Back from the visit to a pet-accessories company. It sells balls, treats and chargers through chain stores, and has its own app and repair counter, but makes no hardware. It wants a small tracked companion robot for dogs left alone at home. The owner drives it from a phone over Wi-Fi, sees, hears and talks to the dog, throws it a ball and gives it a treat.

- Volume 10,000 a year. Works cost up to €80, tooling apart, for a shop price of €249.
- It must fit the customer's carton: 300 mm long, 175 mm wide, 250 mm high. At most 2.5 kg without balls and treats.
- Carpet, hard floors and 12 mm door thresholds. At least 0.35 m/s, and it must turn on the spot.
- It throws the customer's mini tennis ball (38 mm, 14 g) at least 2.5 m, with three aboard. No throw while a dog stands within 1 m in front, or while the owner is loading it.
- It holds 120 g of dry treats of 8 to 12 mm and gives about 5 g at a time. All that they touch is food grade. Their store comes out for washing without tools.
- Balls come back wet, and hair gets everywhere. Dogs will put their paws on top: allow 222 N.
- 7.4 V supply, 12 W on average, two hours of play on a charge.
- It charges from the customer's 12 V adapter (5.5 by 2.1 mm plug) or at its floor dock. The dock has two sprung contacts, 47.5 and 56.5 mm above the floor, and an infrared beacon.
- The repair counter must be able to change the battery with a screwdriver.
- White and black, without paint.

We make this the way we make our other small appliances: machining, presses, moulding, casting, wire and sheet work and board assembly, in house or at our regular suppliers, with motors, cells and fasteners bought in.

# The design

**What the floor and the dog ask**

At the brief's limit the robot weighs 2.5 kg, plus 0.16 kg of balls and treats, or 26 N. The hardest steady job is turning on the spot. With 156 mm of track on the floor and a friction of 0.8, the scrub moment is 0.8 × 26 × 0.156 / 4 = 0.81 N m. The tracks run 118.6 mm apart, so each must pull 6.8 N.

Paws add 222 N. If one wheel takes a whole side's share, it sees 124 N, 10.3 mm out from its axle's collar. On a 6 mm pin that is 124 × 10.3 / 21.2 = 60 MPa. A pin moulded on an ABS tub would yield at about 40 MPa, so the idlers run on headed steel stub axles. A locknut behind the tub's wall holds each.

**Two motors in a narrow tub**

A 25 mm brushed gearmotor is 51.8 mm long behind its face, and the tub is about 76 mm wide inside. Two motors end to end need at least 27 mm more. That makes the robot 183 mm wide, against a carton of 175 mm. So one motor drives the right rear wheel and the other the left front wheel.

Each gives 0.3 N m at 130 rpm. The track's pitch radius is 30.3 mm, so turning takes 6.8 × 0.0303 = 0.21 N m, and the speed is 0.41 m/s. At the 0.5 N m current limit both tracks pull 33 N, more than the robot weighs, so grip is the limit at a threshold. The cost aim rules out encoders: a gyro holds the heading, and motor current tells a stall.

Each driven wheel sits on a turned steel shaft in a bronze bush, so the bush takes most of the side load. Wheels are acetal. Their inner flange is a separate ring, welded on, because a mould that opens along the axle cannot form a grooved drum between two flanges. The tub's axle bosses reach 4 mm into the wheels, so the running joints lie inside, further from hair.

**Throwing a ball from 98 mm of barrel**

At 25 degrees, 6 m/s carries 36 × sin 50° / 9.81 = 2.8 m, before counting the muzzle's height of 148 mm. A spring plunger needs only 0.25 J, but once cocked it keeps that energy with the power off, even while the owner's hand is in the ball tube.

Two rollers beside the ball do the work instead, and stand still until a throw. They are 40 mm across with a 34 mm gap, and they touch the ball over 25 mm of its path. To reach 6 m/s there takes 0.014 × 36 / (2 × 0.025) = 10 N, or 5 N a roller. The rims run at 12.6 m/s and slip, so grip sets the throw.

Each roller has a die-cast zinc hub as its flywheel and a soft rubber tyre. With an inertia of about 6.2 × 10⁻⁶ kg m², a throw takes 135 of its 628 rad/s. A 0.01 N m motor restores full speed from rest in 0.4 s.

Three balls stand in a tube, which leans back over the breech, and in the funnel above it. A 9 g servo turns an acetal gate, which pushes the lowest ball forward and holds back the next. At 38 mm its peak of 0.15 N m gives 3.9 N, against balls of 0.14 N each. The launcher stands on rubber grommets.

**Treats without a nipped tongue**

A rigid star wheel at 0.25 N m would press on a wedged treat, or a tongue, with 0.25 / 0.029 = 8.6 N. Silicone vanes fold at about 3 N, which takes only 0.09 N m. Six pockets hold some 2.5 g each, so two make a portion. A sensor across the chute confirms that treats fell.

The PP hopper is also the rotor's case. It lifts out by two tabs with rotor and cover, and the acetal spindle drops back over a 7 mm hexagon. That hexagon is sintered stainless steel, since the motor's small flat would crush a moulded bore.

**Water above, electronics below**

A moulded ABS deck closes the tub. Drips from wet balls run down a trough in it, through a 6 mm drain and out through the tub's floor. Control board, track motors and battery lie underneath. The one cable opening has a raised collar.

The battery is four 18650 cells, low and close behind the middle axle, behind a cover with two screws.

The power switch is sunk in the floor, away from paws, so the robot must be lifted to reach it. A red stop button therefore sits in the tub's rear wall, 58 mm up and level with the charge socket. A press cuts every drive through a latch on the control board, and the next press frees them. In the rear panel it would need a larger loom plug; here its leads stay in the tub.

**Paws, colours and the top**

White ABS and black polycarbonate give the two colours without paint. Separate shells and panels also let the sides carry their windows and sensors.

The lid is polycarbonate, 3.2 mm thick over the tray. At the 2.4 mm used elsewhere its bending stress would be (3.2 / 2.4)² = 1.8 times as high. Its border rests on the tray's rim, so the hinge pins need not carry the paws. A pair of magnets holds it shut, and a third works a reed switch. While the lid is open, the controller holds the gate at rest and brakes the rollers, which would otherwise coast and could throw a ball fed to them. A second transistor shorts each roller's motor. That brakes with some 0.014 N m at first, so 6.2 × 10⁻⁶ × 628 / 0.014 = 0.28 s takes off nearly two thirds of the speed, and 0.9 s almost all of it.

**The front end**

Two plated 5 mm steel rails lead the chin by 3 mm. They are bumper and dock contacts in one, which saves separate contacts. Ribs on the tub stand 0.3 mm behind them and take a knock.

An infrared emitter between two receivers looks for the dog and the dock's beacon. Six copies of one small sensor board watch flanks, breech and chute: one board and one hood to tool, which serves the cost aim.

**Making 10,000 a year**

At this volume moulds pay for the plastics, and draft and even walls shape nearly every piece. Brackets are stamped and stub axles headed. The drive shafts are turned, because they need a true bore and seat. Motors, servo, camera, speaker, pack, bushes and screws are bought.

**Wiring, assembly and service**

The track motors' leads stay in the tub. All that crosses the deck runs in two looms, with 24- and 18-way plugs that cannot be swapped. They have enough slack to be plugged in before the body is lowered.

The tub is built first: axles, track motors, control board, wheels, tracks. Launcher, treat unit, panels and roof are built on the deck. Five screws from below then join the two halves, and the same five open them for repair. The battery goes in last.

**Check against the brief**

- Size: met, 271 × 156 × 223 mm in a carton of 300 × 175 × 250 mm.
- Mass: met by estimate at 2.2 of 2.5 kg, to be weighed.
- Speed: met, 0.41 m/s at the motors' rated 7.2 V. With the pack nearly empty, at 6 V, it would fall to about 0.41 × 6 / 7.2 = 0.34 m/s, just short of the target. So the controller ends play at 6.4 V, which keeps 0.41 × 6.4 / 7.2 = 0.36 m/s. That is only just over the 0.35 m/s asked and under a steady load speed falls faster than voltage, so the speed at 6.4 V isn't shown yet. It is to be measured; if it falls short, play must end at a higher voltage or the motors need a faster gearing.
- Turning on the spot: met, 0.21 of 0.3 N m at a friction of 0.8. Driving and turning on carpet and hard floors are to be tested.
- Phone link: camera, microphone, speaker and a Wi-Fi board are aboard; range and delay are to be tested.
- Threshold: the lowest screw heads clear the floor by 15.6 mm, so 12 mm passes beneath. The climb is to be tested.
- Throw of 2.5 m: to be tested, since it depends on wet and dry felt. Three balls: met, since the top one, which the upright funnel holds a little forward, reaches about 193 mm, under the roof tray's floor at 202 mm.
- No throw at a near dog: not met as it stands, and to be tested. The beam is narrow, about 9 degrees to each side, and sits 99 mm up, so it can miss a dog that stands off the line. Loading: met by design, since the gate is back at rest within 90 / 300 = 0.3 s of the lid's opening, and its horn then keeps the next ball from the braked rollers; a lid opened in mid-throw is to be tested.
- Treats: 120 g fit in the hopper's 0.23 litres at 0.52 g/ml; that and the 5 g portion are to be tested with the customer's treats. Food grade is to be certified for the PP, silicone and acetal that they touch. They can also brush the ABS hood of the chute's sensor, which must be covered or moulded in a food-grade plastic. The store lifts out without tools: met.
- Wet balls: drips are drained, but the roller motors stand under the rollers, so spray on them is to be tested. Hair at the axles: to be tested.
- 222 N on top: to be tested on moulded parts.
- Supply: 7.4 V met. Run time: 7.4 × 4.4 / 12 = 2.7 h, and even if the end of play at 6.4 V costs a tenth of the charge, 2.7 × 0.9 = 2.4 h, against 2 h asked; met if the 12 W average holds, which is to be measured.
- Adapter: met, by a 5.5 × 2.1 mm socket and a charger that takes 9 to 22 V. Dock contact heights: met, with the rails at 47.5 and 56.5 mm. Battery change: met, two cross-head screws free the cover. Homing on the dock's beacon: to be tested.
- Colours: met without paint, apart from a pale front window, the grey treat chute, the red stop button and the bright rails, wheel screws and washers.
- Cost: not worked out. Brushed motors, no encoders and shared sensor parts serve it. Thirty-three moulds, besides the press dies, weigh on the tooling.

Weak spots that must go: nothing senses a stair edge. The magnets hold the lid with only about 3 N, so a keen nose may open it.

To be done next. None of it is in the model that follows, and all of it holds up its release:

1. Fit sensor boards that look down from the tub's nose and tail and stop the tracks at an edge; test them on dark carpet. The tail has only 12 mm between wall and motor, and the board is 14 mm wide, so its place there is to be worked out.
2. Add emitters and receivers to the front board, aimed sideways and up, to cover the first metre; their number is to be worked out.
3. Give the lid a latch that a hand opens but a nose doesn't; its shape and holding force are to be worked out.
4. Cover the hood of the chute's sensor, or mould it in a food-grade plastic.
5. Work out the cost, these parts included.

design.py (build123d, millimetres) builds the pieces and their assembly, and ends with product, the parts list, where each made piece names the folder of its shop programs. Part 1 of 3:

FILE: design.py
"""Tracked it drives, films, throws mini tennis balls and drops treats."""

import functools
import math

from build123d import *


# ---- mouldings and their screws
WALL, THIN = 2.4, 2.0
DRAFT, LEAST_DRAFT = 1.0, 0.6
SEAM = 0.2  # gap between two panels
BOSS_D, PILOT_D, CLEAR_D, PILOT_DEEP = 6.4, 2.3, 3.2, 8.0  # for 2.9 mm thread-forming screws
SMALL_BOSS_D, SMALL_PILOT_D, SMALL_CLEAR_D, SMALL_DEEP = 4.4, 1.6, 2.3, 5.4  # for 2 mm ones
PC_PILOT_D, PC_SMALL_PILOT_D = 2.5, 1.7  # wider in polycarbonate, which cracks round a tight screw
SHEAR = 0.14  # what an ultrasonic weld melts off the inner piece of its shear joint, a side
PCB_T, BOARD_R = 1.6, 2

# ---- skin. Control rows of the arch from tail to chin: x, z, half width of the black band, depth of the crease, half width at the crease
ARCH = [(-135, 217, 59, 23, 69), (-66, 219, 59, 21, 68), (-6, 222, 48, 21, 59), (66, 212, 18, 22, 62),
        (111, 216, 43, 23, 57), (111, 173, 55, 31, 71), (150, 95, 65, 1, 66), (148, 38, 65, 3, 66)]
CROWN_R = 520  # the band's curve from side to side
LAND, LEDGE, LEDGE_T = 1.0, 5.0, 2.0  # white rim beside the band, and the ledge that the band lies on
FLANK_X, FLANK_Z = (-130, 160), (50, 230)  # control net of the flank's half width, rear to front and sill to roof
FLANK = [(71, 77, 67, 82, 62), (68, 72, 74, 78, 63), (64, 68, 61, 72, 55), (70, 67, 49, 64, 51)]
SPOILER = [(-100, 228), (-113, 195)]
TAIL = [SPOILER[1], (-103, 185), (-94, 173), (-91, 157), (-93, 132), (-98, 108), (-105, 87), (-112, 76), (-113, 66)]
TAIL_BOW, TAIL_HALF, TAIL_T = 4, 66, 3.0  # the tail bulges so far between the flanks
REAR_HALF, LAP = 54, 2  # rear panel and its half lap
SILL_Z, CHIN_Z, FACE_Z, STRIP_Z = 71, 59.5, 77, 191
WHEEL_ARCH, ARCH_END_SLOPE = [(96, SILL_Z), (116, 68.5), (131, CHIN_Z)], 48
LIP = [(2.5, 6), (2.5, 6), (2.5, 6), (3.5, 7), (11, 11), (4.5, 4)]  # control rows of the sill's lip and fender flare, from the middle axle to the arch's end: how proud, how high
LIP_STEP, LIP_WALL = 10, 2.2  # pitch of the lip's sections, and its wall round the groove inside
LID_FRONT_X, BROW_X, LID_GAP, BROW_STEP = 38.5, 40.5, 0.5, (4, 0.8)  # the step: length and depth of the groove across the brow's rear edge

# ---- what the skin carries
VENT_AT, VENT_D, VENT_SLANT, VENT_PITCH, VENT_SLOT, VENT_SLOTS = (40, 174), 20, 33, 2.9, 1.1, 7
OBLONG_AT, OBLONG = (103, 89.5), (44, 11)
SQUARE_AT, SQUARE = (-74.5, 89), (20, 15)
PANE_T, PANE_SEAT = 1.2, 2.0
SPEAKER_D, SPEAKER_H, SPEAKER_Y, SPEAKER_Z = 28, 5, 57.5, 172
PLATE, STRIP_WIDE, STRIP_T = (58, 16), 5, 1.2
EYE_Z, EYE, EYE_PROUD, LENS_D, BEZEL_D, BEZEL_PROUD = 176, (34, 11), 1.0, 9, 14, 1.7
MUZZLE_Z, MUZZLE_D, RING_D = 148, 41, 45.4
WINDOW_Z, WINDOW = 111, (78, 13)
SENSOR_HOLES, SENSOR_HOLE_D = [(-49, 99), (0, 99), (49, 99)], 6
MIC_Z, MIC_HOLE_D = 90, 3.5
CREST = [(-46, 0), (-46, 12), (-21, 48), (42, 32), (36, 38), (LID_FRONT_X, 34), (LID_FRONT_X, 0)]  # control points of the left half of the ridge on the lid, from its tip to the step at its front
CREST_Z, CREST_TILT, CREST_EDGE = 220, 4.5, (7, 11)  # height of its top over the middle axle, its fall to the front, and the width and height of its rounded flank
FIELD_INSIDE, FIELD_DEEP, FIELD_EDGE = 7, 4, (10, 8)  # the dished field that the ridge runs round
DIMPLE_X, DIMPLE_D, DIMPLE_DEEP, DIMPLE_EDGE = -67, 42, 3, (10, 7)
RAIL_D, RAIL_BEND, RAIL_X = 5, 8, 151.5  # the rails lead the chin by 3
RAIL_HEAD, RAIL_TAP = (9, 1.5), 6.5
RAILS = {"upper": (56.5, 52, 131), "lower": (47.5, 46, 121)}  # height, half width, x of the legs

# ---- running gear
WHEEL_D, AXLE_PITCH, AXLE_Z, WHEEL_Y = 65, 78, 34, 76
WHEEL_W, DRUM_R, DRUM_T, FACE_SUNK, RIM_R = 33, 29.2, 3.6, 0.8, 26.5
SPOKE_SLOTS, SPOKE_R, SPOKE_SLOT = 10, (12, 24.5), (2.6, 3.8)
SHEAR_LONG = 1.5  # of the wheel ring's weld
TEETH, LUGS, LUG_R, GROOVE_R = 22, 58, 2.1, 2.5
TRACK_W, TRACK_T, TREADS, TREAD = 28, 2.6, 87, (3.2, 2.2)
PITCH_R = 4 * AXLE_PITCH / (LUGS - TEETH) * TEETH / (2 * math.pi)
TRACK_SHORT = 3.5  # the loop is moulded for axles so much closer, and so stretched 1.4 % on its wheels
AXLE_D, BORE_D, HUB_D, FLAT_AT, FLAT_LONG = 6, 6.2, 10.6, 2.1, 20
BOSS_Y, COLLAR_T, END_PLAY, DRIVE_PLAY = 47, 2, 0.3, 0.8  # play of an idler, and of a drive shaft at each end
STUB_TAIL, STUB_AF, TAP_DEEP = 17, 10, 9
NUT_AF, NUT_FLANGE = 8, (11.8, 1.1)  # M5 flange nut to DIN 6926
BUSH_D, BUSH_FLANGE, BUSH_LONG, CRUSH_RIBS, CRUSH = 10, 14, 8, 6, 0.1
MOTOR_Y, MOTOR_HOLES, MOTOR_PILOT, MOTOR_SHAFT, MOTOR_FLAT = 26, 17, (7, 2.5), (4, 10), 1.5  # face and D shaft of a 25 mm gearmotor, with two M3 holes
COUPLER_D, COUPLER_Z, COUPLER_CHAMFER, SET_SCREW_Z = 9.6, (MOTOR_PILOT[1] + DRIVE_PLAY, 11.6), 0.5, 7  # it passes through the bush's seat
BRACKET_CHAMFER, BRACKET_RELIEF = 1.5, 1
BRACKET_T, BRACKET_HALF, BRACKET_LOW, BRACKET_TOP, FOOT_IN, FOOT_LONG, FOOT_HOLE = 1.2, 23, 7, 9, 13.5, 11.4, (18.2, 7)
DRIVEN = [(-AXLE_PITCH, -1), (AXLE_PITCH, 1)]  # x and side of the two driven wheels
IDLERS = [(0, -1), (AXLE_PITCH, -1), (-AXLE_PITCH, 1), (0, 1)]

# ---- tub and deck
TUB_X, TUB_HALF, TUB_Z, TUB_R, NOSE = (-106, 139), 41, 18, 6, [(95, 18), (139, 45)]
DECK_Z, DECK_T, DECK_RIB_Y, CROSS_RIB_X = SILL_Z, 3, 53, -92
DECK_TOP = DECK_Z + DECK_T
DECK = [(-107, 67), (-60, 68.8), (60, 69), (100, 67.5), (125, 64), (139, 57)]
DECK_SCREWS, WELL_D, WELL_TOP = [(-99, 0), (17, -27), (17, 27), (132.5, -30), (132.5, 30)], 6.2, 65
BUFFER_Y, BUFFER_Z, BUFFER_GAP = 30, (45.5, 57), 0.3
TIE_AT, TIE_WIDE, TIE_HIGH, TIE_BAND = (48, 47.3), 4.4, 15, (2.5, 1)
BATTERY_X, BATTERY, HATCH, COVER, COVER_SCREW = -31, (37, 68, 37), (38, 69), (62, 76), 25.5  # the pack at its largest
BATTERY_PLUG_AT, BATTERY_PLUG = (7, -28), (18, 11.5, 5.2)
PAD, PAD_R, PAD_RIB_Y, PAD_SQUEEZED = (32, 24, 6), 3, 8, 4.2
CONTROL_AT, CONTROL, CONTROL_HOLES = (84, 0, 50), (80, 68), (70, 58)
SWITCH_X, SWITCH_CUT, SWITCH_POCKET = 33, (13, 19.2), (21, 29, 6)  # sunk in the floor, where no paw reaches it
JACK_AT, JACK_D, JACK_HOOD = (27, 58), 8.2, (13, 1.8, 6)  # y and z in the rear wall, beside the treats' fall, with the stop button at -y; the hood's bore, wall and length
AXLE_RIB_X, AXLE_RIB_T, AXLE_RIB = 7.5, 2.3, [(31, 20.2), (31.3, 42), (35, 48), (37.3, 67)]  # two beside each axle: y and z of their inner edge
GUSSET_R, GUSSET_T, JAW_Y, JAW_TOP, JAW_PLAY = 22, 2, (33.4, 35.9), 40, 0.15
CHIN_SCREWS, CHIN_SEAT_X, CHIN_TAB = [(-15, 65), (15, 65)], 138.5, (2.8, 14, 10)
FACE_LUGS, FACE_LUG_Z, FACE_TOP = [(129, -21), (129, 21)], 78, (88, 33, 175)  # the last: tip of the front panel's upper bosses
FACE_TAB, FACE_TAB_Y = (9, 11), (29, 58)  # each shell's channel for them: depth and height, and its two ends
LOW_LUGS, TOP_LUGS, TOP_LUG_Z = [(-98, 60), (-25, 60), (68, 60)], [(-78, 41.5), (18, 29.4)], 193
LUG_W, LUG_H, LUG_POCKET, HEAD_SUNK = 6.8, 9, 3.6, 2.6
REAR_LOW, REAR_HIGH = (-102, 38, 83), (-100, 36, 202)  # tips of the bosses that the rear panel is screwed to
REAR_RIBS, REAR_RIB_DEEP, REAR_RIB_X, HEEL_R = (-24, -8, 8, 24), 6.5, -98, 9.5  # HEEL_R: room for the swing of the lid's heel
TROUGH, TROUGH_HALF = [(4, 54), (12, 53.5), (19, 54), (44, 64.2), (78, 65.5)], 9.6  # its floor, which falls to the drain
SERVO_DIP, DRAIN_D, DRAIN_WALL, DRAIN_Z, STANDPIPE_TOP = ((33, 55), 33.6, 68.5), 6, 1.6, 44, 48
LOOM_HOLE, LOOM_COLLAR = (22, 48), (1.8, 3)  # the deck's one opening into the tub, under the treat dish

# ---- roof
TRAY = [(-91, 48), (-40, 44), (12, 36), (41, 33.5)]
TRAY_Z = TOP_LUG_Z + LUG_H
HINGE_X, HINGE_Z, KNUCKLE_R, HINGE_Y, PIN_D, PIN_LONG, LID_OPENS = -96, 214.8, 2.6, 20, 2, 8, 100
LID_T, NAIL_LIP = 3.2, (6, 28, 1.4)  # the lid is thicker over the tray; a nail lifts it by the lip at its front
MAGNET_AT, MAGNET_Z, MAGNET, MAGNET_CAP, MAGNET_SKIN = (30, 25), 206.4, (6, 5), (8, 1), 1.2  # MAGNET_Z: top of the tray's boss
CAP_MOUTH_D, CAP_CHAMFER = MAGNET_CAP[0] + 0.1, 0.3
REED_AT, REED_OFFSET = (32, -24), 6  # the magnet lies over one end of the reed, since its middle is a dead spot
MAIN_AT, MAIN, MAIN_HOLES = (58, 0, 185.6), (42, 64), (30, 56)
CAMERA_X, CAMERA_HOLES = 86, 26
FRONT_AT, FRONT, FRONT_HOLES = (123, 0, 101.5), (108, 33), [(-30, 93), (30, 93)]
FRONT_HOOD, FRONT_HOOD_WALL, FRONT_HOOD_GAP = (6.6, 9.4), 1.2, 0.2  # bore round a receiver, and the gap to the board
SENSOR, SENSOR_HOLES_APART, SENSOR_EYES_APART = (28, 14), 22, 8
HOOD, HOOD_LONG, HOOD_BORE, HOOD_FLANGE, HOOD_GAP = (15.6, 7.6), 9, 5.1, 1.2, 0.8

# ---- launcher, in its own frame: x along the barrel, z square to it, origin between the rollers
BALL_D, BARREL_D, ELEVATION, MUZZLE_U = 38, 43, 25, 52
TUBE_T, BREECH_U, FEED_V, BARREL_END = 2.2, -46, 60, 46
RING_START, BEAD_D, BEAD_LONG = 36, 47, 2
ROLLER_D, ROLLER_W, ROLLER_GAP, TYRE_T, SHELF_V = 40, 12, 34, 5, -11.7
ROLLER_Y = (ROLLER_GAP + ROLLER_D) / 2
ROLLER_RIM, ROLLER_BOSS, ROLLER_SHAFT, DRIVER_HOLE = 3.5, (6, -5.7, 4), (2, 13), 5
PIVOT_V, GATE_R, GATE_W, GATE_TURN, JOURNAL_D = -29, 38, 10, 90, 8
GATE_REST, GATE_SPAN, NOSE_R = 61, 42, 7.5  # the nose rests so far behind square, and the back reaches so much further
HORN, HORN_ELBOW, HORN_R, HORN_W = (48, 22), (66, 20), 2.5, 4  # angle and radius from the pivot
GATE_ROOM, GATE_CASE_Z, SERVO_Y, SERVO_EARS_AT = 5.6, 71.5, 16.3, (19.2, -8.6)
SPLINE_D, SPLINE_ROOT, SPLINE_TEETH = 4.8, 4.3, 21  # output of a 9 g micro servo
LAUNCHER_FEET, FOOT_Y, FOOT_Z, GROMMET = (-5, 110), 30, 83.5, (6, 1.5, 9, 4)  # grommet: groove, panel, flange, bore
SLEEVE_LONG = 4  # squeezes each grommet's flanges by a sixth, and is as long as the deck is thick at a rail
BALL_SENSOR_V, BALL_SENSOR_Y = 14, 31
FUNNEL_MOUTH, FUNNEL_FLANGE = 48, 55

# ---- treat unit. Hopper, rotor, cover and wiper have their origin on the rotor's axis, in the hopper's floor
ROTOR_X, DISH_Z, DISH_R, DISH_RIM, DISH_LEAD = -54, 108, 36.4, 8, (2.8, 5)
DISH_SCREWS = [(x, side * y) for x, y in ((-66, 41), (-26, 32)) for side in (-1, 1)]
HOPPER_Z, HOPPER_R, HOPPER_H, OUTLET_ANGLE = 115, 30, 97, 70
GRIP, GRIP_ANGLE = (14, 20), 50
ROTOR_HUB_R, ROTOR_H, ROTOR_LIFT, POCKETS, VANE_T = 11, 13, 0.3, 6, 2.8
SPINDLE_AF, SPINDLE_D, STEM_D, CONE_H = 13, 11.6, 4.4, 8
STIRRERS, STIRRER_T = [(10, 15, 28), (14, 62, 72)], 2.6  # width, foot and top of each blade
DRIVER_AF, DRIVER_H, DRIVER_Z, DRIVER_BORE, DRIVER_FLAT = 7, 6, -2, 3.1, 1.05  # fits the gearmotor's 3 mm D shaft
TREAT_MOTOR_HOLES, HEADROOM, RAMP_ANGLE = 11, 21, 45
WIPER_X, WIPER_T, FINGERS, STUD_Y, STUD_Z, STUD_D = -6, 3.5, 6, 18, 38.5, 3
RAMP_Z, EAR_Y, EAR_TOP, BARB_Z, BARB = 45, (28.7, 33), 70, (62, 65.5), 0.5
CHUTE, CHUTE_HALF, DROP_SENSOR_AT = [(-64.5, 105), (-110, 77)], 21, (-86, 97.3)


UP, DOWN, AHEAD, BACK, LEFT, RIGHT = (Vector(v) for v in ((0, 0, 1), (0, 0, -1), (1, 0, 0), (-1, 0, 0), (0, 1, 0), (0, -1, 0)))
ON_BASE = (Align.CENTER, Align.CENTER, Align.MIN)


# ======== features that many pieces share
def lean(length, draft=DRAFT):
    return length * math.tan(math.radians(draft))


def post(tip, way, d, length, draft=DRAFT):
    """A drafted boss, d across at its tip, that widens along way into its wall."""
    return Solid.make_cone(d / 2, d / 2 + lean(length, draft), length, Plane(tip, z_dir=way))


def pin(start, way, d, length):
    return Solid.make_cylinder(d / 2, length, Plane(start, z_dir=way))


def pilot(mouth, way, d, deep):
    """A cored hole that is d across 3 mm inside its mouth."""
    return Solid.make_cone(d / 2 + lean(3, LEAST_DRAFT), d / 2 + lean(3 - deep, LEAST_DRAFT), deep, Plane(mouth, z_dir=way))


def tapped_end(end, deep=TAP_DEEP, run_out=1.5):
    """An M3 hole down from z = end, with its drill's run-out and point."""
    with BuildPart() as hole:
        with BuildSketch(Plane.XZ):
            Polygon((0, end), (1.5, end), (1.5, end - deep), (1.25, end - deep), (1.25, end - deep - run_out), (0, end - deep - run_out - 0.75), align=None)
        revolve(axis=Axis.Z)
    return hole.part


def block(x, y, z):
    """A box between two values on each axis."""
    return Solid.make_box(*(abs(b - a) for a, b in (x, y, z)), Plane(tuple(min(span) for span in (x, y, z))))


def tapered(x, y, z, way, draft=DRAFT):
    """A box with draft: it has these sizes at its root and narrows along way."""
    spans = [sorted(span) for span in (x, y, z)]
    k = max(range(3), key=lambda i: abs(tuple(way)[i]))
    root, tip = spans[k][:: int(tuple(way)[k])]
    rims = []
    for level, less in ((root, 0), (tip, lean(abs(tip - root), draft))):
        (a0, a1), (b0, b1) = ((lo + less, hi - less) for i, (lo, hi) in enumerate(spans) if i != k)
        rims.append(Wire.make_polygon([(*p[:k], level, *p[k:]) for p in ((a0, b0), (a1, b0), (a1, b1), (a0, b1))]))
    return Solid.make_loft(rims, ruled=True)


def about(centre, size):
    return centre - size / 2, centre + size / 2


def both_sides(points):
    """An outline that is symmetric about the x axis, from its left half."""
    return [(x, -y) for x, y in points] + points[::-1]


def grid(centre, apart):
    return [(x, y) for x in about(centre[0], apart[0]) for y in about(centre[1], apart[1])]


def across(wire, y0, y1):
    """An outline of the XZ plane, drawn out from y0 to y1."""
    return Solid.extrude(Face(wire).moved(Pos(0, y0, 0)), (0, y1 - y0, 0))


def side_view(points):
    return Wire.make_polygon([(x, 0, z) for x, z in points])


def stadium(size, less=0.0):
    with BuildSketch() as outline:
        SlotOverall(size[0] - 2 * less, size[1] - 2 * less)
    return outline.face()


def rounded(size, radius, less=0.0):
    with BuildSketch() as outline:
        RectangleRounded(size[0] - 2 * less, size[1] - 2 * less, max(radius - less, 0.5))
    return outline.face()


def prism(face, plane, length):
    return Solid.extrude(plane * face, plane.z_dir * length)


# ======== the skin
def blend(rows, t):
    """The row at t, from 0 to 1, of a Bezier curve with these control rows."""
    while len(rows) > 1:
        rows = [[a + (b - a) * t for a, b in zip(p, q)] for p, q in zip(rows, rows[1:])]
    return rows[0]


def station(t):
    """The plane across the arch at t (x to the left, y outward, origin level with the band's edges), and its row's three widths."""
    x, z, *widths = blend(ARCH, t)
    dx, dz = blend([(q[0] - p[0], q[1] - p[1]) for p, q in zip(ARCH, ARCH[1:])], t)
    return Plane((x, 0, z), x_dir=LEFT, z_dir=(dx, 0, dz)), *widths


def crown(y, half):
    return (half**2 - y**2) / (2 * CROWN_R)


def ridge(t):
    plane, half, *_ = station(t)
    return plane.from_local_coords((0, crown(0, half)))


def along(x=None, z=None):
    """The t at which the band's middle line reaches this x or this height."""
    low, high = 0.0, 1.0
    for _ in range(30):
        t = (low + high) / 2
        low, high = (t, high) if (ridge(t).X < x if z is None else ridge(t).Z > z) else (low, t)
    return t


def outline(plane, *corners):
    """A closed wire through corners; a corner given as (middle, end) is reached by an arc."""
    edges, start = [], corners[0]
    for corner in (*corners[1:], corners[0]):
        arc = isinstance(corner[0], tuple)
        points = [plane.from_local_coords(p) for p in ((start, *corner) if arc else (start, corner))]
        edges.append(Edge.make_three_point_arc(*points) if arc else Edge.make_line(*points))
        start = corner[1] if arc else corner
    return Wire(edges)


def steps(t0, t1):
    count = max(4, round(20 * (t1 - t0)))
    return [t0 + (t1 - t0) * k / count for k in range(count + 1)]


@functools.cache
def band(t0, t1, top, bottom, margin=LAND + SEAM):
    """The layer between two depths under the black band's face, which ends margin inside the white rim."""
    sections = []
    for t in steps(t0, t1):
        plane, half, *_ = station(t)
        y = half - margin
        edge, middle = crown(y, half), crown(0, half)
        sections.append(outline(plane, (-y, edge - top), ((0, middle - top), (y, edge - top)), (y, edge - bottom), ((0, middle - bottom), (-y, edge - bottom))))
    return Solid.make_loft(sections)


def shoulder(half, depth, crease, inset):
    """The shoulder facet in a station's plane, inset deep: where it starts and its direction down to the crease."""
    way = Vector(crease - half, -depth).normalized()
    return Vector(half, 0) + Vector(way.Y, -way.X) * inset, way, math.hypot(crease - half, depth) + 12


@functools.cache
def over_shoulder(inset, reach=130):
    """All that lies outside the left shoulder and its ledge: at their faces (inset 0), or so deep in their walls."""
    sections = []
    for t in steps(0, 1):
        plane, half, depth, crease = station(t)
        start, way, long = shoulder(half, depth, crease, inset)
        end, rim, tip = start + way * long, half - LAND, half - LAND - LEDGE
        seat = crown(rim, half) - WALL - 0.08
        if inset:
            level = seat - LEDGE_T * inset / WALL
            knee = start + way * ((level - start.Y) / way.Y)
            corners = [(-5, level + lean(knee.X + 5)), (knee.X, level)]
        else:
            corners = [(-5, -9), (tip, -9), (tip, seat - lean(LEDGE)), (rim, seat), (rim, crown(rim, half)), (half, 0)]
        sections.append(outline(plane, *corners, (end.X, end.Y), (100, end.Y), (100, reach), (-5, reach)))
    return Solid.make_loft(sections)


def flank_y(x, z):
    """The body's half width."""
    row = blend(FLANK, (z - FLANK_Z[0]) / (FLANK_Z[1] - FLANK_Z[0]))
    return blend([[y] for y in row], (x - FLANK_X[0]) / (FLANK_X[1] - FLANK_X[0]))[0]


@functools.cache
def flank(inset):
    """The left half of the body, out to its flank or to inset under it."""
    sections = []
    for k in range(5):
        row, z = blend(FLANK, k / 4), FLANK_Z[0] + (FLANK_Z[1] - FLANK_Z[0]) * k / 4
        poles = [Vector(FLANK_X[0] + (FLANK_X[1] - FLANK_X[0]) * i / 4, y - inset, z) for i, y in enumerate(row)]
        corners = [poles[-1], Vector(FLANK_X[1], 4 - inset, z), Vector(FLANK_X[0], 4 - inset, z), poles[0]]
        sections.append(Wire([Edge.make_bezier(*poles), *(Edge.make_line(a, b) for a, b in zip(corners, corners[1:]))]))
    return Solid.make_loft(sections)


def flank_plane(x, z):
    """The plane that touches the left flank there; its z points outward."""
    slope_x, slope_z = flank_y(x + 0.5, z) - flank_y(x - 0.5, z), flank_y(x, z + 0.5) - flank_y(x, z - 0.5)
    return Plane((x, flank_y(x, z), z), x_dir=(-1, -slope_x, 0), z_dir=(-slope_x, 1, -slope_z))


@functools.cache
def behind_tail(inset, half=90, straight=False):
    """All that lies behind the hollowed tail, or behind a face inset further forward; straight leaves out the bulge."""
    sections = []
    for y in (-half, 0, half):
        place = lambda p: Vector(p[0] + inset + TAIL_BOW * (((half if straight else y) / TAIL_HALF) ** 2 - 1), y, p[1])
        corners = [place(p) for p in (TAIL[-1], (TAIL[-1][0], 30), (-190, 30), (-190, 260), (SPOILER[0][0], 260), *SPOILER)]
        sections.append(Wire([Edge.make_spline([place(p) for p in TAIL]), *(Edge.make_line(a, b) for a, b in zip(corners, corners[1:]))]))
    return Solid.make_loft(sections)


def sill_line():
    return Edge.make_spline([(x, 0, z) for x, z in WHEEL_ARCH], tangents=[AHEAD, AHEAD.rotate(Axis.Y, ARCH_END_SLOPE)])


def under_sill():
    corners = [(x, 0, z) for x, z in (WHEEL_ARCH[-1], (170, CHIN_Z), (170, 20), (-150, 20), (-150, SILL_Z), WHEEL_ARCH[0])]
    return across(Wire([sill_line(), *(Edge.make_line(a, b) for a, b in zip(corners, corners[1:]))]), -10, 95)


def sill_lip(inset=0.0):
    """The rounded lip along the left sill, which swells to a fender flare over the front wheel; or the groove, inset deep under its face, that keeps its wall even."""
    arch = sill_line()
    line = [(Vector(x, 0, SILL_Z), AHEAD) for x in range(WHEEL_ARCH[0][0], FLANK_X[0], -LIP_STEP)[::-1]]
    line += [(arch @ f, arch % f) for f in (0.3, 0.6, 0.85, 1)] + [(arch @ 1 + (arch % 1) * LIP_STEP, arch % 1)]
    sections = []
    for at, way in line[2:-2] if inset else line:
        out, high = blend(LIP, min(max(at.X / WHEEL_ARCH[-1][0], 0), 1))
        root, nose = -1 - 1.2 * inset, (out + 0.25 - 0.7 * inset) / 0.75
        poles = [(root, 0.9 * inset - 0.4), (nose, 0.6 * inset + 0.6), (nose, 0.6 * high - 0.3 * inset), (root, high + 0.5 - 1.2 * inset)]
        poles = [(point := at + way.cross(LEFT) * up) + LEFT * (flank_y(point.X, point.Z) + proud) for proud, up in poles]
        sections.append(Wire([Edge.make_bezier(*poles), Edge.make_line(poles[-1], poles[0])]))
    return Solid.make_loft(sections)


@functools.cache
def half_body(inset):
    """The left half of the body's skin, or what lies inset deep under it."""
    with BuildPart() as body:
        add(flank(inset))
        add(over_shoulder(inset), mode=Mode.SUBTRACT)
        if not inset:
            add(sill_lip())
        add(behind_tail(TAIL_T * inset / WALL), mode=Mode.SUBTRACT)
    return body.part


T_LID, T_BROW, T_STRIP, T_FACE, T_CHIN = along(x=LID_FRONT_X), along(x=BROW_X), along(z=STRIP_Z), along(z=FACE_Z), along(z=CHIN_Z)
T_SEAM = SEAM / 400  # the arch is about 400 long
STRIP_PLANE = Plane(ridge(T_STRIP), x_dir=LEFT, z_dir=station(T_STRIP)[0].y_dir)
WINDOW_PLANE = Plane(ridge(along(z=WINDOW_Z)), x_dir=LEFT, z_dir=AHEAD)
BARREL_WAY = Vector(math.cos(math.radians(ELEVATION)), 0, math.sin(math.radians(ELEVATION)))
MUZZLE = ridge(along(z=MUZZLE_Z))
BARREL = Plane(MUZZLE - BARREL_WAY * MUZZLE_U, x_dir=BARREL_WAY, z_dir=BARREL_WAY.cross(LEFT))
FUNNEL_X = BARREL.from_local_coords((BREECH_U, 0, FEED_V)).X


def face_x(y, z):
    """How far forward the front panel's face lies."""
    return ridge(along(z=z)).X - y**2 / (2 * CROWN_R)


# ======== shells and panels
def lugs():
    """x, y and height of the underside of each screw lug of the left shell."""
    return [(x, y, DECK_Z + HEAD_SUNK + WALL) for x, y in LOW_LUGS] + [(x, y, TOP_LUG_Z) for x, y in TOP_LUGS]


def lug_pocket(x, y, z):
    return tapered(about(x, LUG_POCKET), (y + 3, 80), (z - 1, z + LUG_H - 1.8), UP)


def lug_pilot(x, y, z, d=PILOT_D):
    return pilot((x, y, z - 1), UP, d, LUG_H + 2)


def side_panes():
    """Place and outline of the two windows in the left flank, which are black to the eye and clear to infrared."""
    return [(OBLONG_AT, functools.partial(stadium, OBLONG)), (SQUARE_AT, functools.partial(rounded, SQUARE, 1))]


def pane_plane(at):
    return flank_plane(*at).offset(-PANE_T)


def flank_sensor(x, z):
    """The middle of a flank sensor's board, on its face; the hood ends just short of the pane."""
    return Vector(x, flank_y(x, z) - PANE_T - HOOD_GAP - HOOD_LONG, z)


def sensor_boss(tip, way, length):
    """A boss for a sensor board with its hood, and its pilot hole."""
    return post(tip, way, SMALL_BOSS_D, length), pilot(tip, way, SMALL_PILOT_D, SMALL_DEEP + 0.5)


def face_tab():
    """A channel on the left shell, to which the front panel's upper boss is screwed from behind."""
    (x, y, z), (deep, high) = FACE_TOP, FACE_TAB
    root = lean(FACE_TAB_Y[1] - y, LEAST_DRAFT)
    with BuildPart() as tab:
        add(tapered((x - WALL - root, x + root), FACE_TAB_Y, about(z, high), RIGHT, LEAST_DRAFT))
        add([tapered((x - deep, x + root), FACE_TAB_Y, (edge, edge + math.copysign(THIN, z - edge)), RIGHT, LEAST_DRAFT) for edge in about(z, high)])
        add(prism(stadium((20, CLEAR_D)), Plane((x + 1, y - 10 + CLEAR_D / 2, z), x_dir=LEFT, z_dir=BACK), WALL + 2), mode=Mode.SUBTRACT)
    return tab.part


def vent_slots():
    with BuildSketch() as vent:
        for k in range(VENT_SLOTS):
            off = (k - (VENT_SLOTS - 1) / 2) * VENT_PITCH
            with Locations(Rot(0, 0, VENT_SLANT) * Pos(0, off)):
                SlotOverall(2 * math.sqrt((VENT_D / 2) ** 2 - (abs(off) + VENT_SLOT / 2) ** 2), VENT_SLOT)
    return [prism(slot, Plane((VENT_AT[0], 70, VENT_AT[1]), x_dir=AHEAD, z_dir=RIGHT), 13) for slot in vent.faces()]


@functools.cache
def make_left_shell():
    with BuildPart() as fittings:
        for x, y, z in lugs():
            root = 2 * lean(72 - y, LEAST_DRAFT)
            add(tapered(about(x, LUG_W + root), (y - BOSS_D / 2, 72), about(z + LUG_H / 2, LUG_H - 0.1 + root), RIGHT, LEAST_DRAFT))
            add([lug_pocket(x, y, z), lug_pilot(x, y, z)], mode=Mode.SUBTRACT)
        for at in (OBLONG_AT, SQUARE_AT):
            for dx in about(0, SENSOR_HOLES_APART):
                boss, hole = sensor_boss(flank_sensor(*at) + Vector(dx, HOOD_FLANGE, 0), LEFT, 14)
                add(boss)
                add(hole, mode=Mode.SUBTRACT)
        add(face_tab())
        seat = Vector(VENT_AT[0], SPEAKER_Y, SPEAKER_Z)
        add(post(seat + RIGHT * 2, LEFT, SPEAKER_D + 2.8, 14))
        add([pin(seat, RIGHT, SPEAKER_D + 0.3, 3), Solid.make_cone(SPEAKER_D / 2 - 0.8, SPEAKER_D / 2 - 1.1, 14, Plane(seat, z_dir=LEFT))], mode=Mode.SUBTRACT)
        add(half_body(WALL * 0.7), mode=Mode.INTERSECT)
    with BuildPart() as shell:
        add(half_body(0))
        add([half_body(WALL), under_sill(), sill_lip(LIP_WALL)], mode=Mode.SUBTRACT)
        add(behind_tail(TAIL_T / 2, REAR_HALF + SEAM, True), mode=Mode.SUBTRACT)  # half lap for the rear panel
        add(block((-130, -85), (-10, REAR_HALF - LAP), (40, 240)), mode=Mode.SUBTRACT)
        add(behind_tail(12, station(along(x=HINGE_X))[1] - LAND + 0.3, True).cut(behind_tail(TAIL_T - 0.3)) & block((-130, 0), (0, 90), (207, 240)), mode=Mode.SUBTRACT)  # room for the lid's heel
        add(fittings.part)
        add(vent_slots(), mode=Mode.SUBTRACT)
        for at, pane in side_panes():
            add(prism(pane(-0.1), pane_plane(at), 4), mode=Mode.SUBTRACT)
            add(prism(stadium(HOOD, -0.15), Plane((at[0], 75, at[1]), x_dir=AHEAD, z_dir=RIGHT), 10), mode=Mode.SUBTRACT)
    return shell.part


def make_right_shell():
    with BuildPart() as shell:
        add(mirror(make_left_shell(), Plane.XZ, mode=Mode.PRIVATE))
    return shell.part


def make_oblong_window():
    with BuildPart() as pane:
        extrude(stadium(OBLONG), PANE_T)
    return pane.part


def make_square_window():
    with BuildPart() as pane:
        extrude(rounded(SQUARE, 1), PANE_T)
    return pane.part


def window_prism(less):
    return prism(stadium(WINDOW, less), WINDOW_PLANE.offset(-15), 30)


def muzzle_hole(extra=0.0):
    return pin(MUZZLE - BARREL_WAY * 10, BARREL_WAY, RING_D + 0.8 + extra, 20)


def face_lug_pilot(x, y):
    return lug_pilot(x, y, FACE_LUG_Z, PC_PILOT_D)


def make_front_panel():
    """Its black is opaque to infrared, and hoods down to the front board part the emitter from the two receivers."""
    upper, lower = T_STRIP + T_SEAM / 2, T_FACE - T_SEAM / 2
    with BuildPart() as fittings:
        for x, y in FACE_LUGS:
            root = 2 * lean(150 - x, LEAST_DRAFT)
            add(tapered((x - BOSS_D / 2, 150), about(y, LUG_W + root), about(FACE_LUG_Z + LUG_H / 2, LUG_H - 0.1 + root), BACK, LEAST_DRAFT))
            add([tapered((x + 3, 155), about(y, LUG_POCKET), (FACE_LUG_Z - 1, FACE_LUG_Z + LUG_H - 1.8), UP), face_lug_pilot(x, y)], mode=Mode.SUBTRACT)
        for side in (1, -1):
            tip = Vector(FACE_TOP[0], side * FACE_TOP[1], FACE_TOP[2])
            add(post(tip, AHEAD, BOSS_D - 0.6, 22, LEAST_DRAFT))
            add(pilot(tip, AHEAD, PC_PILOT_D, PILOT_DEEP + 2), mode=Mode.SUBTRACT)
        for x, y, z in [(CAMERA_X, y, EYE_Z) for y in about(0, CAMERA_HOLES)] + [(FRONT_AT[0], y, z) for y, z in FRONT_HOLES]:
            add(post((x, y, z), AHEAD, SMALL_BOSS_D, 26, LEAST_DRAFT))
            add(pilot((x, y, z), AHEAD, PC_SMALL_PILOT_D, SMALL_DEEP + 1.5), mode=Mode.SUBTRACT)
        for y, z in SENSOR_HOLES:
            mouth, bore = Plane((FRONT_AT[0] + FRONT_HOOD_GAP, y, z), x_dir=LEFT, z_dir=AHEAD), (FRONT_HOOD[0], FRONT_HOOD[1 if y else 0])
            extrude(mouth * rounded(bore, 2.5, -FRONT_HOOD_WALL), 24, taper=-LEAST_DRAFT)
            extrude(mouth * rounded(bore, 2.5), 24, taper=LEAST_DRAFT, mode=Mode.SUBTRACT)
        add(band(0.55, 1, -40, WALL * 0.7, -10), mode=Mode.SUBTRACT)
    with BuildPart() as eye:
        with BuildSketch(Plane.YZ.offset(90)):
            with BuildLine():
                for rise in (EYE[1] / 2 + 1.5, -EYE[1] / 2 - 0.5):
                    ThreePointArc((-EYE[0] / 2, EYE_Z), (0, EYE_Z + rise), (EYE[0] / 2, EYE_Z))
            make_face()
        extrude(amount=30)
        add(band(0.55, 0.85, -EYE_PROUD, 1), mode=Mode.INTERSECT)
    with BuildPart() as panel:
        add(band(upper, lower, 0, WALL))
        add([fittings.part, eye.part])
        add(post((120, 0, EYE_Z), BACK, BEZEL_D - lean(24), 30) & band(0.55, 0.85, -BEZEL_PROUD, 1.2))  # the lens's bezel
        add(band(0.7, 0.95, -3, PANE_T) & window_prism(-0.1), mode=Mode.SUBTRACT)
        add([window_prism(PANE_SEAT), muzzle_hole(), pin((90, 0, EYE_Z), AHEAD, LENS_D + 0.5, 30), pin((130, 0, MIC_Z), AHEAD, MIC_HOLE_D, 20)], mode=Mode.SUBTRACT)
        add([pin((FRONT_AT[0], y, z), AHEAD, SENSOR_HOLE_D, 24) for y, z in SENSOR_HOLES], mode=Mode.SUBTRACT)
    return panel.part


def make_front_window():
    with BuildPart() as pane:
        add(band(0.7, 0.95, -0.05, PANE_T - 0.02))
        add(window_prism(0), mode=Mode.INTERSECT)
    return pane.part


def make_chin():
    with BuildPart() as chin:
        add(band(T_FACE + T_SEAM / 2, T_CHIN, 0, WALL))
        for y, z in CHIN_SCREWS:
            add(post((CHIN_SEAT_X, y, z), AHEAD, BOSS_D - 0.6, face_x(y, z) - WALL + 0.7 - CHIN_SEAT_X))
            add(pilot((CHIN_SEAT_X, y, z), AHEAD, PILOT_D, PILOT_DEEP), mode=Mode.SUBTRACT)
    return chin.part


def strip_layer(top, bottom, margin=LAND + SEAM):
    """A layer of the band round the name strip, in the strip's own frame."""
    return band(T_STRIP - 0.08, T_STRIP + 0.08, top, bottom, margin).moved(STRIP_PLANE.location.inverse())


def make_name_strip():
    with BuildPart() as strip:
        with BuildSketch(Plane.XY.offset(-8)):
            RectangleRounded(*PLATE, 5)
            Rectangle(100, STRIP_WIDE)
        extrude(amount=12)
        add(strip_layer(-STRIP_T, -0.03, LAND / 2), mode=Mode.INTERSECT)
    return strip.part


def hinge_pin_way(side):
    return Vector(HINGE_X, side * (HINGE_Y + 4 - PIN_LONG), HINGE_Z), LEFT * side


def lid_magnets():
    """One keeps the lid shut, the other works the reed switch."""
    return [MAGNET_AT, (REED_AT[0] - REED_OFFSET, REED_AT[1])]


def tray(inset):
    """The tray under the lid, from inset inside its outer faces; it widens upward."""
    with BuildPart() as body:
        with BuildSketch(Plane.XY.offset(TRAY_Z + inset)) as plan:
            Polygon(*both_sides(TRAY), align=None)
            offset(amount=-0.4 - inset, kind=Kind.INTERSECTION)
            fillet(plan.vertices().group_by(Axis.X)[0] + plan.vertices().group_by(Axis.X)[-1], 4 - inset)
        extrude(amount=22, taper=-DRAFT)
    return body.part


def magnet_pocket(mouth):
    """It opens downward, and a cap is welded on the step at its mouth."""
    deep = MAGNET[1] + MAGNET_CAP[1]
    return [post(mouth + UP * deep, DOWN, MAGNET[0] + 0.1, deep), pin(mouth, UP, CAP_MOUTH_D, MAGNET_CAP[1])]


def magnet_mouths():
    """The tray's magnet lies under the skin of its boss; the lid's two hang just over it."""
    return [Vector(*MAGNET_AT, MAGNET_Z - MAGNET_SKIN - MAGNET[1] - MAGNET_CAP[1])] + [Vector(x, y, MAGNET_Z + 0.3) for x, y in lid_magnets()]


def pocket_cap(shear):
    """Its chamfer centres it in the pocket's mouth. Its rim is the weld's shear joint, and stands so far over that mouth."""
    with BuildPart() as cap:
        Cylinder(CAP_MOUTH_D / 2 + shear, MAGNET_CAP[1], align=ON_BASE)
        chamfer(cap.edges().sort_by(Axis.Z)[-1], CAP_CHAMFER)
    return cap.part


def make_magnet_cap():  # as welded
    return pocket_cap(0)


def make_roof():
    with BuildPart() as roof:
        add(tray(0))
        add(tray(WALL), mode=Mode.SUBTRACT)
        for x, y in grid(MAIN_AT, MAIN_HOLES):
            add(post((x, y, MAIN_AT[2]), UP, SMALL_BOSS_D, 30, LEAST_DRAFT))
            add(pilot((x, y, MAIN_AT[2]), UP, PC_SMALL_PILOT_D, SMALL_DEEP + 1.5), mode=Mode.SUBTRACT)
        add(band(0.02, 0.7, -40, WALL * 0.6, -10), mode=Mode.SUBTRACT)
        add(band(0.02, T_BROW - 2 * T_SEAM, -5, WALL + 0.05, -5), mode=Mode.SUBTRACT)  # the lid lies on the tray's rim
        add(band(T_BROW - T_SEAM, T_STRIP - T_SEAM / 2, 0, WALL))
        add(band(T_LID, along(x=BROW_X + BROW_STEP[0]), -3, BROW_STEP[1], -3), mode=Mode.SUBTRACT)
        rear = TRAY[0][0] + 1.5
        for side in (1, -1):
            with BuildSketch(Plane.XZ.offset(-side * (HINGE_Y + 2))):
                with Locations((HINGE_X, HINGE_Z)):
                    Circle(KNUCKLE_R)
                Polygon((HINGE_X, HINGE_Z - KNUCKLE_R), (rear, HINGE_Z - 7), (rear, HINGE_Z + KNUCKLE_R + 0.2), (HINGE_X, HINGE_Z + KNUCKLE_R), align=None)
            extrude(amount=2, both=True)
            add(pin(*hinge_pin_way(side), PIN_D + 0.05, PIN_LONG + 1), mode=Mode.SUBTRACT)
            tip = Vector(REAR_HIGH[0], side * REAR_HIGH[1], REAR_HIGH[2])
            add(post(tip, AHEAD, BOSS_D, rear + 2 - tip.X))
            add(pilot(tip, AHEAD, PC_PILOT_D, PILOT_DEEP), mode=Mode.SUBTRACT)
            add([pin((x, side * y, TRAY_Z), UP, CLEAR_D, WALL) for x, y in TOP_LUGS], mode=Mode.SUBTRACT)
        mouth = magnet_mouths()[0]
        add([post((*MAGNET_AT, MAGNET_Z), DOWN, MAGNET[0] + 2.6, MAGNET_Z - TRAY_Z - 1), post(mouth, UP, MAGNET_CAP[0] + 2.2, TRAY_Z + 1 - mouth.Z)])
        add([*magnet_pocket(mouth), pin((FUNNEL_X, 0, TRAY_Z), UP, FUNNEL_MOUTH + 2 * THIN + 0.4, WALL)], mode=Mode.SUBTRACT)
        with BuildSketch(Plane((ROTOR_X, 0, TRAY_Z))):  # the hopper's channels pass these notches one way round only
            high = TRAY_Z + WALL - HOPPER_Z
            Circle(hopper_r(high) + THIN + 0.5)
            with Locations((COVER_X, 0)):
                Rectangle(*(size + 2 * THIN + 0.6 for size in groove_size(high)))
        extrude(amount=WALL, mode=Mode.SUBTRACT)
    return roof.part


def crest_plan(less):
    """The ridge's outline, so much shorter at each end and narrower on each side."""
    tip, front, half = CREST[0][0], CREST[-1][0], blend(CREST, 0.5)[1]
    points = [(x + less * (tip + front - 2 * x) / (front - tip), y * (1 - less / half)) for x, y in CREST]
    return Wire([Edge.make_bezier(*points), Edge.make_bezier(*[(x, -y) for x, y in points[::-1]])])


def cushion(plan, top, way, edge, grown):
    """A flat face on the plane top, which looks along way (1 or -1), with a rounded edge of that width and height out to plan(0); grown all round."""
    wide, high = edge
    turns = [math.radians(angle) for angle in (0, 20, 40, 60, 80)]
    return Solid.make_loft([top.offset(way * ((high + grown) * math.sin(a) - high)) * plan(wide - (wide + grown) * math.cos(a)) for a in turns])


def under_lid(inset, margin):
    """What lies under the lid's face, or inset deep under it. A curved ridge rises round a dished field to a step over the brow, and a round dish lies behind it."""
    top = Plane((0, 0, CREST_Z), x_dir=AHEAD, z_dir=UP.rotate(Axis.Y, CREST_TILT))
    floor = Plane(ridge(along(x=DIMPLE_X)) + DOWN * DIMPLE_DEEP)
    with BuildPart() as body:
        add(band(0.04 - inset / 400, T_LID + inset / 400, inset, 14 + inset, margin))
        add(cushion(crest_plan, top, 1, CREST_EDGE, -inset))
        add(cushion(lambda less: crest_plan(FIELD_INSIDE + less), top.offset(-FIELD_DEEP), -1, FIELD_EDGE, inset), mode=Mode.SUBTRACT)
        add(cushion(lambda less: Wire.make_circle(DIMPLE_D / 2 - less), floor, -1, DIMPLE_EDGE, inset), mode=Mode.SUBTRACT)
    return body.part


def make_lid():
    hollow, knuckle_y = under_lid(LID_T, -5), HINGE_Y - 1.7
    with BuildPart() as fittings:
        with BuildSketch(Plane.XZ.offset(-knuckle_y)):
            with Locations((HINGE_X, HINGE_Z)):
                Circle(KNUCKLE_R)
            Polygon((HINGE_X - KNUCKLE_R, HINGE_Z), (HINGE_X + KNUCKLE_R, HINGE_Z), (HINGE_X + KNUCKLE_R + 0.3, HINGE_Z + 8), (HINGE_X - KNUCKLE_R - 0.3, HINGE_Z + 8), align=None)
        extrude(amount=2, both=True)
        add(tapered(about(HINGE_X, 10), about(knuckle_y, 3), about(HINGE_Z, 18), DOWN, LEAST_DRAFT), mode=Mode.INTERSECT)
        add(pin(*hinge_pin_way(1), PIN_D + 0.2, PIN_LONG), mode=Mode.SUBTRACT)
        mirror(about=Plane.XZ)
        for mouth in magnet_mouths()[1:]:
            add(post(mouth, UP, MAGNET_CAP[0] + 2.2, 12))
        add(under_lid(WALL * 0.6, -10), mode=Mode.INTERSECT)
    with BuildPart() as lid:
        add(under_lid(0, LAND + LID_GAP))
        add(hollow, mode=Mode.SUBTRACT)
        add(band(0.02, T_BROW, WALL, 8, -3) - tray(WALL + 1), mode=Mode.SUBTRACT)  # its border lies on the tray's rim
        add(behind_tail(TAIL_T + 1.2), mode=Mode.SUBTRACT)
        add(fittings.part)
        for mouth in magnet_mouths()[1:]:
            add([*magnet_pocket(mouth), pilot(mouth, UP, MAGNET[0] - 1.5, 12) & hollow], mode=Mode.SUBTRACT)  # cored out over the magnet's seat
        add(band(along(x=LID_FRONT_X - NAIL_LIP[0]), T_BROW, NAIL_LIP[2], 5) & block((0, 60), about(0, NAIL_LIP[1]), (190, 230)), mode=Mode.SUBTRACT)
    return lid.part


def rear_screws():
    return [Vector(x, side * y, z) for x, y, z in (REAR_LOW, REAR_HIGH) for side in (1, -1)]


def make_rear_panel():
    with BuildPart() as fittings:
        for seat in rear_screws():
            add(post(seat, BACK, 9.6, 22))
        ribs = [tapered((-120, -88), about(y, 2.2), (165, HINGE_Z), AHEAD, LEAST_DRAFT) for y in REAR_RIBS]
        ribs.append(tapered((-120, -88), about(0, 2 * (REAR_HIGH[1] - 4)), about(REAR_HIGH[2], 2.2), AHEAD, LEAST_DRAFT))
        reach = behind_tail(TAIL_T + REAR_RIB_DEEP) + block((-130, REAR_RIB_X), (-50, 50), (180, 210))  # straight across the spoiler's hollow
        add([rib & reach for rib in ribs])  # they carry the open lid's stop to the upper screws
        add(pin((HINGE_X, -30, HINGE_Z), LEFT, 2 * HEEL_R, 60), mode=Mode.SUBTRACT)
        add(behind_tail(TAIL_T * 0.6), mode=Mode.SUBTRACT)
    with BuildPart() as panel:
        add(behind_tail(TAIL_T, REAR_HALF - LAP - SEAM))
        add(behind_tail(TAIL_T / 2 - 0.05, REAR_HALF))
        add([behind_tail(0), band(0, 0.2, -60, 0, -10), block((-200, 0), (-90, 90), (0, SILL_Z))], mode=Mode.SUBTRACT)
        add(block((-130, 0), (-90, 90), (0, 225)), mode=Mode.INTERSECT)
        add(fittings.part)
        for seat in rear_screws():
            add([post(seat + BACK * WALL, BACK, 6.2, 25), pin(seat, BACK, CLEAR_D, 5)], mode=Mode.SUBTRACT)
        add(prism(rounded((2 * CHUTE_HALF + 8, 60), 5), Plane((-130, 0, SILL_Z), x_dir=LEFT, z_dir=AHEAD), 40), mode=Mode.SUBTRACT)  # treats leave here
    return panel.part


def rail_path(name):
    z, half, leg_x = RAILS[name]
    left = [(leg_x, half, DECK_Z), (leg_x, half, z), (RAIL_X, half, z)]
    with BuildLine() as path:
        FilletPolyline(*left, *[(x, -y, z) for x, y, z in left[::-1]], radius=RAIL_BEND)
    return path.wire()


def rail(name):
    """A bumper rail, which is also one pole of the dock's charging contact. It stands under the deck on two upset heads."""
    z, half, leg_x = RAILS[name]
    with BuildPart() as rod:
        with BuildSketch(Plane((leg_x, half, DECK_Z))):
            Circle(RAIL_D / 2)
        sweep(path=rail_path(name))
        add([pin((leg_x, y, DECK_Z), DOWN, *RAIL_HEAD) for y in (half, -half)])
        add([Pos(leg_x, y) * tapped_end(DECK_Z, RAIL_TAP, 0.8) for y in (half, -half)], mode=Mode.SUBTRACT)
    return rod.part


def make_upper_rail():
    return rail("upper")


def make_lower_rail():
    return rail("lower")


# ======== running gear. A wheel's z runs inward from its outer face
HUB_ROOM = WHEEL_Y - BOSS_Y - COLLAR_T
DRUM_END = WHEEL_W - THIN
DRUM_BORE_R = DRUM_R - DRUM_T + lean(DRUM_END, LEAST_DRAFT)  # at its mouth
SHAFT_D, SEAT_LONG = AXLE_D - 0.06, HUB_ROOM - DRIVE_PLAY - FACE_SUNK
SEAT_D = SHAFT_D - 2 * lean(SEAT_LONG, LEAST_DRAFT)  # the shaft's seat and flat taper with the wheel's draft, and so bear over their whole length
TRACK_RUN = 2 * AXLE_PITCH - TRACK_SHORT


def spoke_slot():
    """It widens toward the rim."""
    inner, outer = (width / 2 for width in SPOKE_SLOT)
    x0, x1 = SPOKE_R[0] + inner, SPOKE_R[1] - outer
    with BuildSketch() as slot:
        with BuildLine():
            sides = [Line((x0, side * inner), (x1, side * outer)) for side in (1, -1)]
            TangentArc(sides[0] @ 1, sides[1] @ 1, tangent=sides[0] % 1)
            TangentArc(sides[0] @ 0, sides[1] @ 0, tangent=-(sides[0] % 0))
        make_face()
    return slot.face()

def wheel(driven):
    web, hub_end = FACE_SUNK + WALL - 0.2, HUB_ROOM - (DRIVE_PLAY if driven else END_PLAY)
    slope = lean(DRUM_END, LEAST_DRAFT)
    with BuildPart() as body:
        with BuildSketch(Plane.XZ):
            Polygon((0, FACE_SUNK), (RIM_R - 1, FACE_SUNK), (RIM_R, 0), (WHEEL_D / 2 - 0.8, 0), (WHEEL_D / 2, 0.8), (WHEEL_D / 2, WALL), (DRUM_R + 0.1, WALL),
                    (DRUM_R + 0.1 - slope, DRUM_END), (DRUM_R - DRUM_T + slope, DRUM_END), (DRUM_R - DRUM_T, web), (HUB_D / 2 + slope, web), (HUB_D / 2, hub_end), (0, hub_end), align=None)
        revolve(axis=Axis.Z)
        with PolarLocations(0, SPOKE_SLOTS // 2, 180 / SPOKE_SLOTS):
            add(tapered((HUB_D / 2 - 1, DRUM_R - DRUM_T + 1), about(0, 1.7), (web - 0.5, 20), UP, LEAST_DRAFT))
        with PolarLocations(DRUM_R + 0.2, TEETH, 90):
            add(post((0, 0, WALL), UP, 2 * GROOVE_R, DRUM_END, 0.7), mode=Mode.SUBTRACT)
        with BuildSketch():
            with PolarLocations(0, SPOKE_SLOTS):
                add(spoke_slot())
        extrude(amount=web, mode=Mode.SUBTRACT)
        if driven:  # a cored bore, with the flat that takes the torque
            add(post((0, 0, FACE_SUNK), UP, SEAT_D + 0.1, WHEEL_W, LEAST_DRAFT), mode=Mode.SUBTRACT)
            add(tapered((-4, 4), (FLAT_AT + 0.05, 4.5), (FACE_SUNK, FACE_SUNK + FLAT_LONG), UP, LEAST_DRAFT) & pin((0, 0, 0), UP, HUB_D - 2, WHEEL_W))
        else:
            add(pin((0, 0, 0), UP, BORE_D, WHEEL_W), mode=Mode.SUBTRACT)
        add(Solid.make_cone(AXLE_D / 2, AXLE_D / 2 + 0.7, 0.7, Plane((0, 0, hub_end - 0.7))), mode=Mode.SUBTRACT)
    return body.part


def make_drive_wheel():
    return wheel(True)


def make_idler_wheel():
    return wheel(False)


def track_flange(shear):
    """Its spigot centres it in the drum. Behind that lies the step of the weld's shear joint, which stands so far over the drum's bore."""
    spigot, step = DRUM_BORE_R - 0.03, DRUM_BORE_R + shear
    with BuildPart() as ring:
        with BuildSketch(Plane.XZ):
            Polygon((spigot - 1.8, -3), (spigot - 0.5, -3), (spigot, -2.5), (spigot, -SHEAR_LONG - 0.2), (step, -SHEAR_LONG), (step, 0),
                    (WHEEL_D / 2, 0), (WHEEL_D / 2, THIN), (spigot - 1.9, THIN), align=None)
        revolve(axis=Axis.Z)
    return ring.part


def make_wheel_ring():  # the track's inner flange, as welded
    return track_flange(0)


def round_the_track(count):
    """Evenly spaced places on the track's inner face, with x pointing outward; the first lies under the middle axle."""
    run, turn, places = TRACK_RUN, math.pi * PITCH_R, []
    for k in range(count):
        half, s = divmod((k / count * 2 * (run + turn) + run / 2) % (2 * (run + turn)), run + turn)
        place = Pos(min(s, run) - run / 2, 0) * Rot(0, 0, math.degrees(max(s - run, 0) / PITCH_R) - 90) * Pos(DRUM_R, 0)
        places.append(Rot(0, 0, 180 * half) * place)
    return places


def make_track():
    """Polyurethane of 85 Shore A (20 MPa). Each run is taut with 20 N, so the slack one keeps 12 N at the drive's peak pull of 16.5 N."""
    high = AXLE_Z - DRUM_R
    with BuildPart() as track:
        with BuildSketch():
            SlotCenterToCenter(TRACK_RUN, 2 * (DRUM_R + TRACK_T))
            SlotCenterToCenter(TRACK_RUN, 2 * DRUM_R, mode=Mode.SUBTRACT)
            with Locations(round_the_track(TREADS)):
                Polygon((2, -TREAD[0] / 2), (high, -TREAD[1] / 2), (high, TREAD[1] / 2), (2, TREAD[0] / 2), align=None)
            with Locations(round_the_track(LUGS)):
                Circle(LUG_R)
        extrude(amount=TRACK_W / 2, both=True)
    return track.part


def on_axle(x, side, y):
    """The frame on an axle, y out from the middle, with z outward and y up."""
    return Plane((x, side * y, AXLE_Z), x_dir=BACK * side, z_dir=LEFT * side).location


def wheel_place(x, side):
    return on_axle(x, side, WHEEL_Y) * Rot(0, 180, 0)


STUB_END = WHEEL_Y - FACE_SUNK + END_PLAY / 2 - BOSS_Y


def make_stub_axle():
    end = STUB_END
    with BuildPart() as axle:
        with BuildSketch(Plane.XZ):
            Polygon((0, -STUB_TAIL), (2.1, -STUB_TAIL), (2.5, 0.4 - STUB_TAIL), (2.5, 0), (AXLE_D / 2, 0), (AXLE_D / 2, end - 0.3), (AXLE_D / 2 - 0.3, end), (0, end), align=None)
        revolve(axis=Axis.Z)  # the tail is M5
        with BuildSketch():
            RegularPolygon(STUB_AF / 2, 6, major_radius=False)
        extrude(amount=COLLAR_T)
        add(tapped_end(end), mode=Mode.SUBTRACT)
    return axle.part


SHAFT_END = WHEEL_Y - FACE_SUNK - MOTOR_Y


def make_drive_shaft():  # its z starts at the gearmotor's face
    start, shoulder_z = COUPLER_Z
    r, stop = MOTOR_SHAFT[0] / 2, MOTOR_SHAFT[1]
    with BuildPart() as shaft:
        with BuildSketch(Plane.XZ):
            Polygon((r, start), (COUPLER_D / 2 - COUPLER_CHAMFER, start), (COUPLER_D / 2, start + COUPLER_CHAMFER), (COUPLER_D / 2, shoulder_z), (SHAFT_D / 2, shoulder_z),
                    (SHAFT_D / 2, SHAFT_END - SEAT_LONG), (SEAT_D / 2, SHAFT_END - 0.4), (SEAT_D / 2 - 0.4, SHAFT_END), (0, SHAFT_END),
                    (0, stop + 1.7), (r - 0.1, stop + 0.55), (r - 0.1, stop), (r, stop), align=None)
        revolve(axis=Axis.Z)  # the end of the reamed bore stops on the motor's shaft, and so sets the end play
        add([tapped_end(SHAFT_END), pin((0, 0, SET_SCREW_Z), LEFT, 3, COUPLER_D), tapered((-5, 5), (FLAT_AT, 5), (SHAFT_END - FLAT_LONG, SHAFT_END), DOWN, LEAST_DRAFT)], mode=Mode.SUBTRACT)
    return shaft.part


def make_motor_bracket():
    bend = BRACKET_TOP - 2 * BRACKET_T
    with BuildPart() as bracket:
        with BuildSketch() as plate:
            Polygon((-BRACKET_HALF, -BRACKET_LOW), (BRACKET_HALF, -BRACKET_LOW), (BRACKET_HALF, bend), (-BRACKET_HALF, bend), align=None)
            chamfer(plate.vertices().group_by(Axis.Y)[0], BRACKET_CHAMFER)
            with Locations((0, bend)):
                RectangleRounded(2 * FOOT_IN, 2 * BRACKET_RELIEF, BRACKET_T / 2, mode=Mode.SUBTRACT)
            Circle(MOTOR_PILOT[0] / 2 + 0.1, mode=Mode.SUBTRACT)
            with GridLocations(MOTOR_HOLES, 1, 2, 1):
                Circle(CLEAR_D / 2, mode=Mode.SUBTRACT)
        extrude(amount=BRACKET_T)
        for x in (-BRACKET_HALF, FOOT_IN):
            with BuildSketch(Plane.YZ.offset(x)):
                with Locations((bend, 2 * BRACKET_T)):
                    Circle(2 * BRACKET_T)
                    Circle(BRACKET_T, mode=Mode.SUBTRACT)
                    Rectangle(5, 5, align=(Align.MIN, Align.MAX), mode=Mode.INTERSECT)
                with Locations((BRACKET_TOP, 2 * BRACKET_T)):
                    Rectangle(BRACKET_T, FOOT_LONG - 2 * BRACKET_T, align=(Align.MAX, Align.MIN))
            extrude(amount=BRACKET_HALF - FOOT_IN)
        chamfer(bracket.edges().filter_by(Axis.Y).group_by(Axis.Z)[-1], BRACKET_CHAMFER)
        add([pin((x, bend, FOOT_HOLE[1]), LEFT, CLEAR_D, 5) for x in (FOOT_HOLE[0], -FOOT_HOLE[0])], mode=Mode.SUBTRACT)
    return bracket.part


# ======== chassis
BRACKET_SEAT = AXLE_Z + BRACKET_TOP - BRACKET_T
BRACKET_SCREWS = [(x + dx, side * (MOTOR_Y + FOOT_HOLE[1])) for x, side in DRIVEN for dx in (-FOOT_HOLE[0], FOOT_HOLE[0])]
COVER_SCREWS = [(BATTERY_X + dx, 0) for dx in (-COVER_SCREW, COVER_SCREW)]
BATTERY_Z = TUB_Z + THIN
NUT_SEAT_Y = TUB_HALF - WALL - lean(DECK_Z - AXLE_Z)
REAR_WALL = Plane((TUB_X[0] + lean(DECK_Z - JACK_AT[1]), *JACK_AT), x_dir=LEFT, z_dir=(-1, 0, -lean(1)))  # at the charge socket
DRAIN_X = TROUGH[1][0]
STANDPIPE_D = DRAIN_D + 2 * DRAIN_WALL + 1.4


def tub_floor(x):
    (x0, z0), (x1, z1) = NOSE
    return z0 + max(0, x - x0) * (z1 - z0) / (x1 - x0)
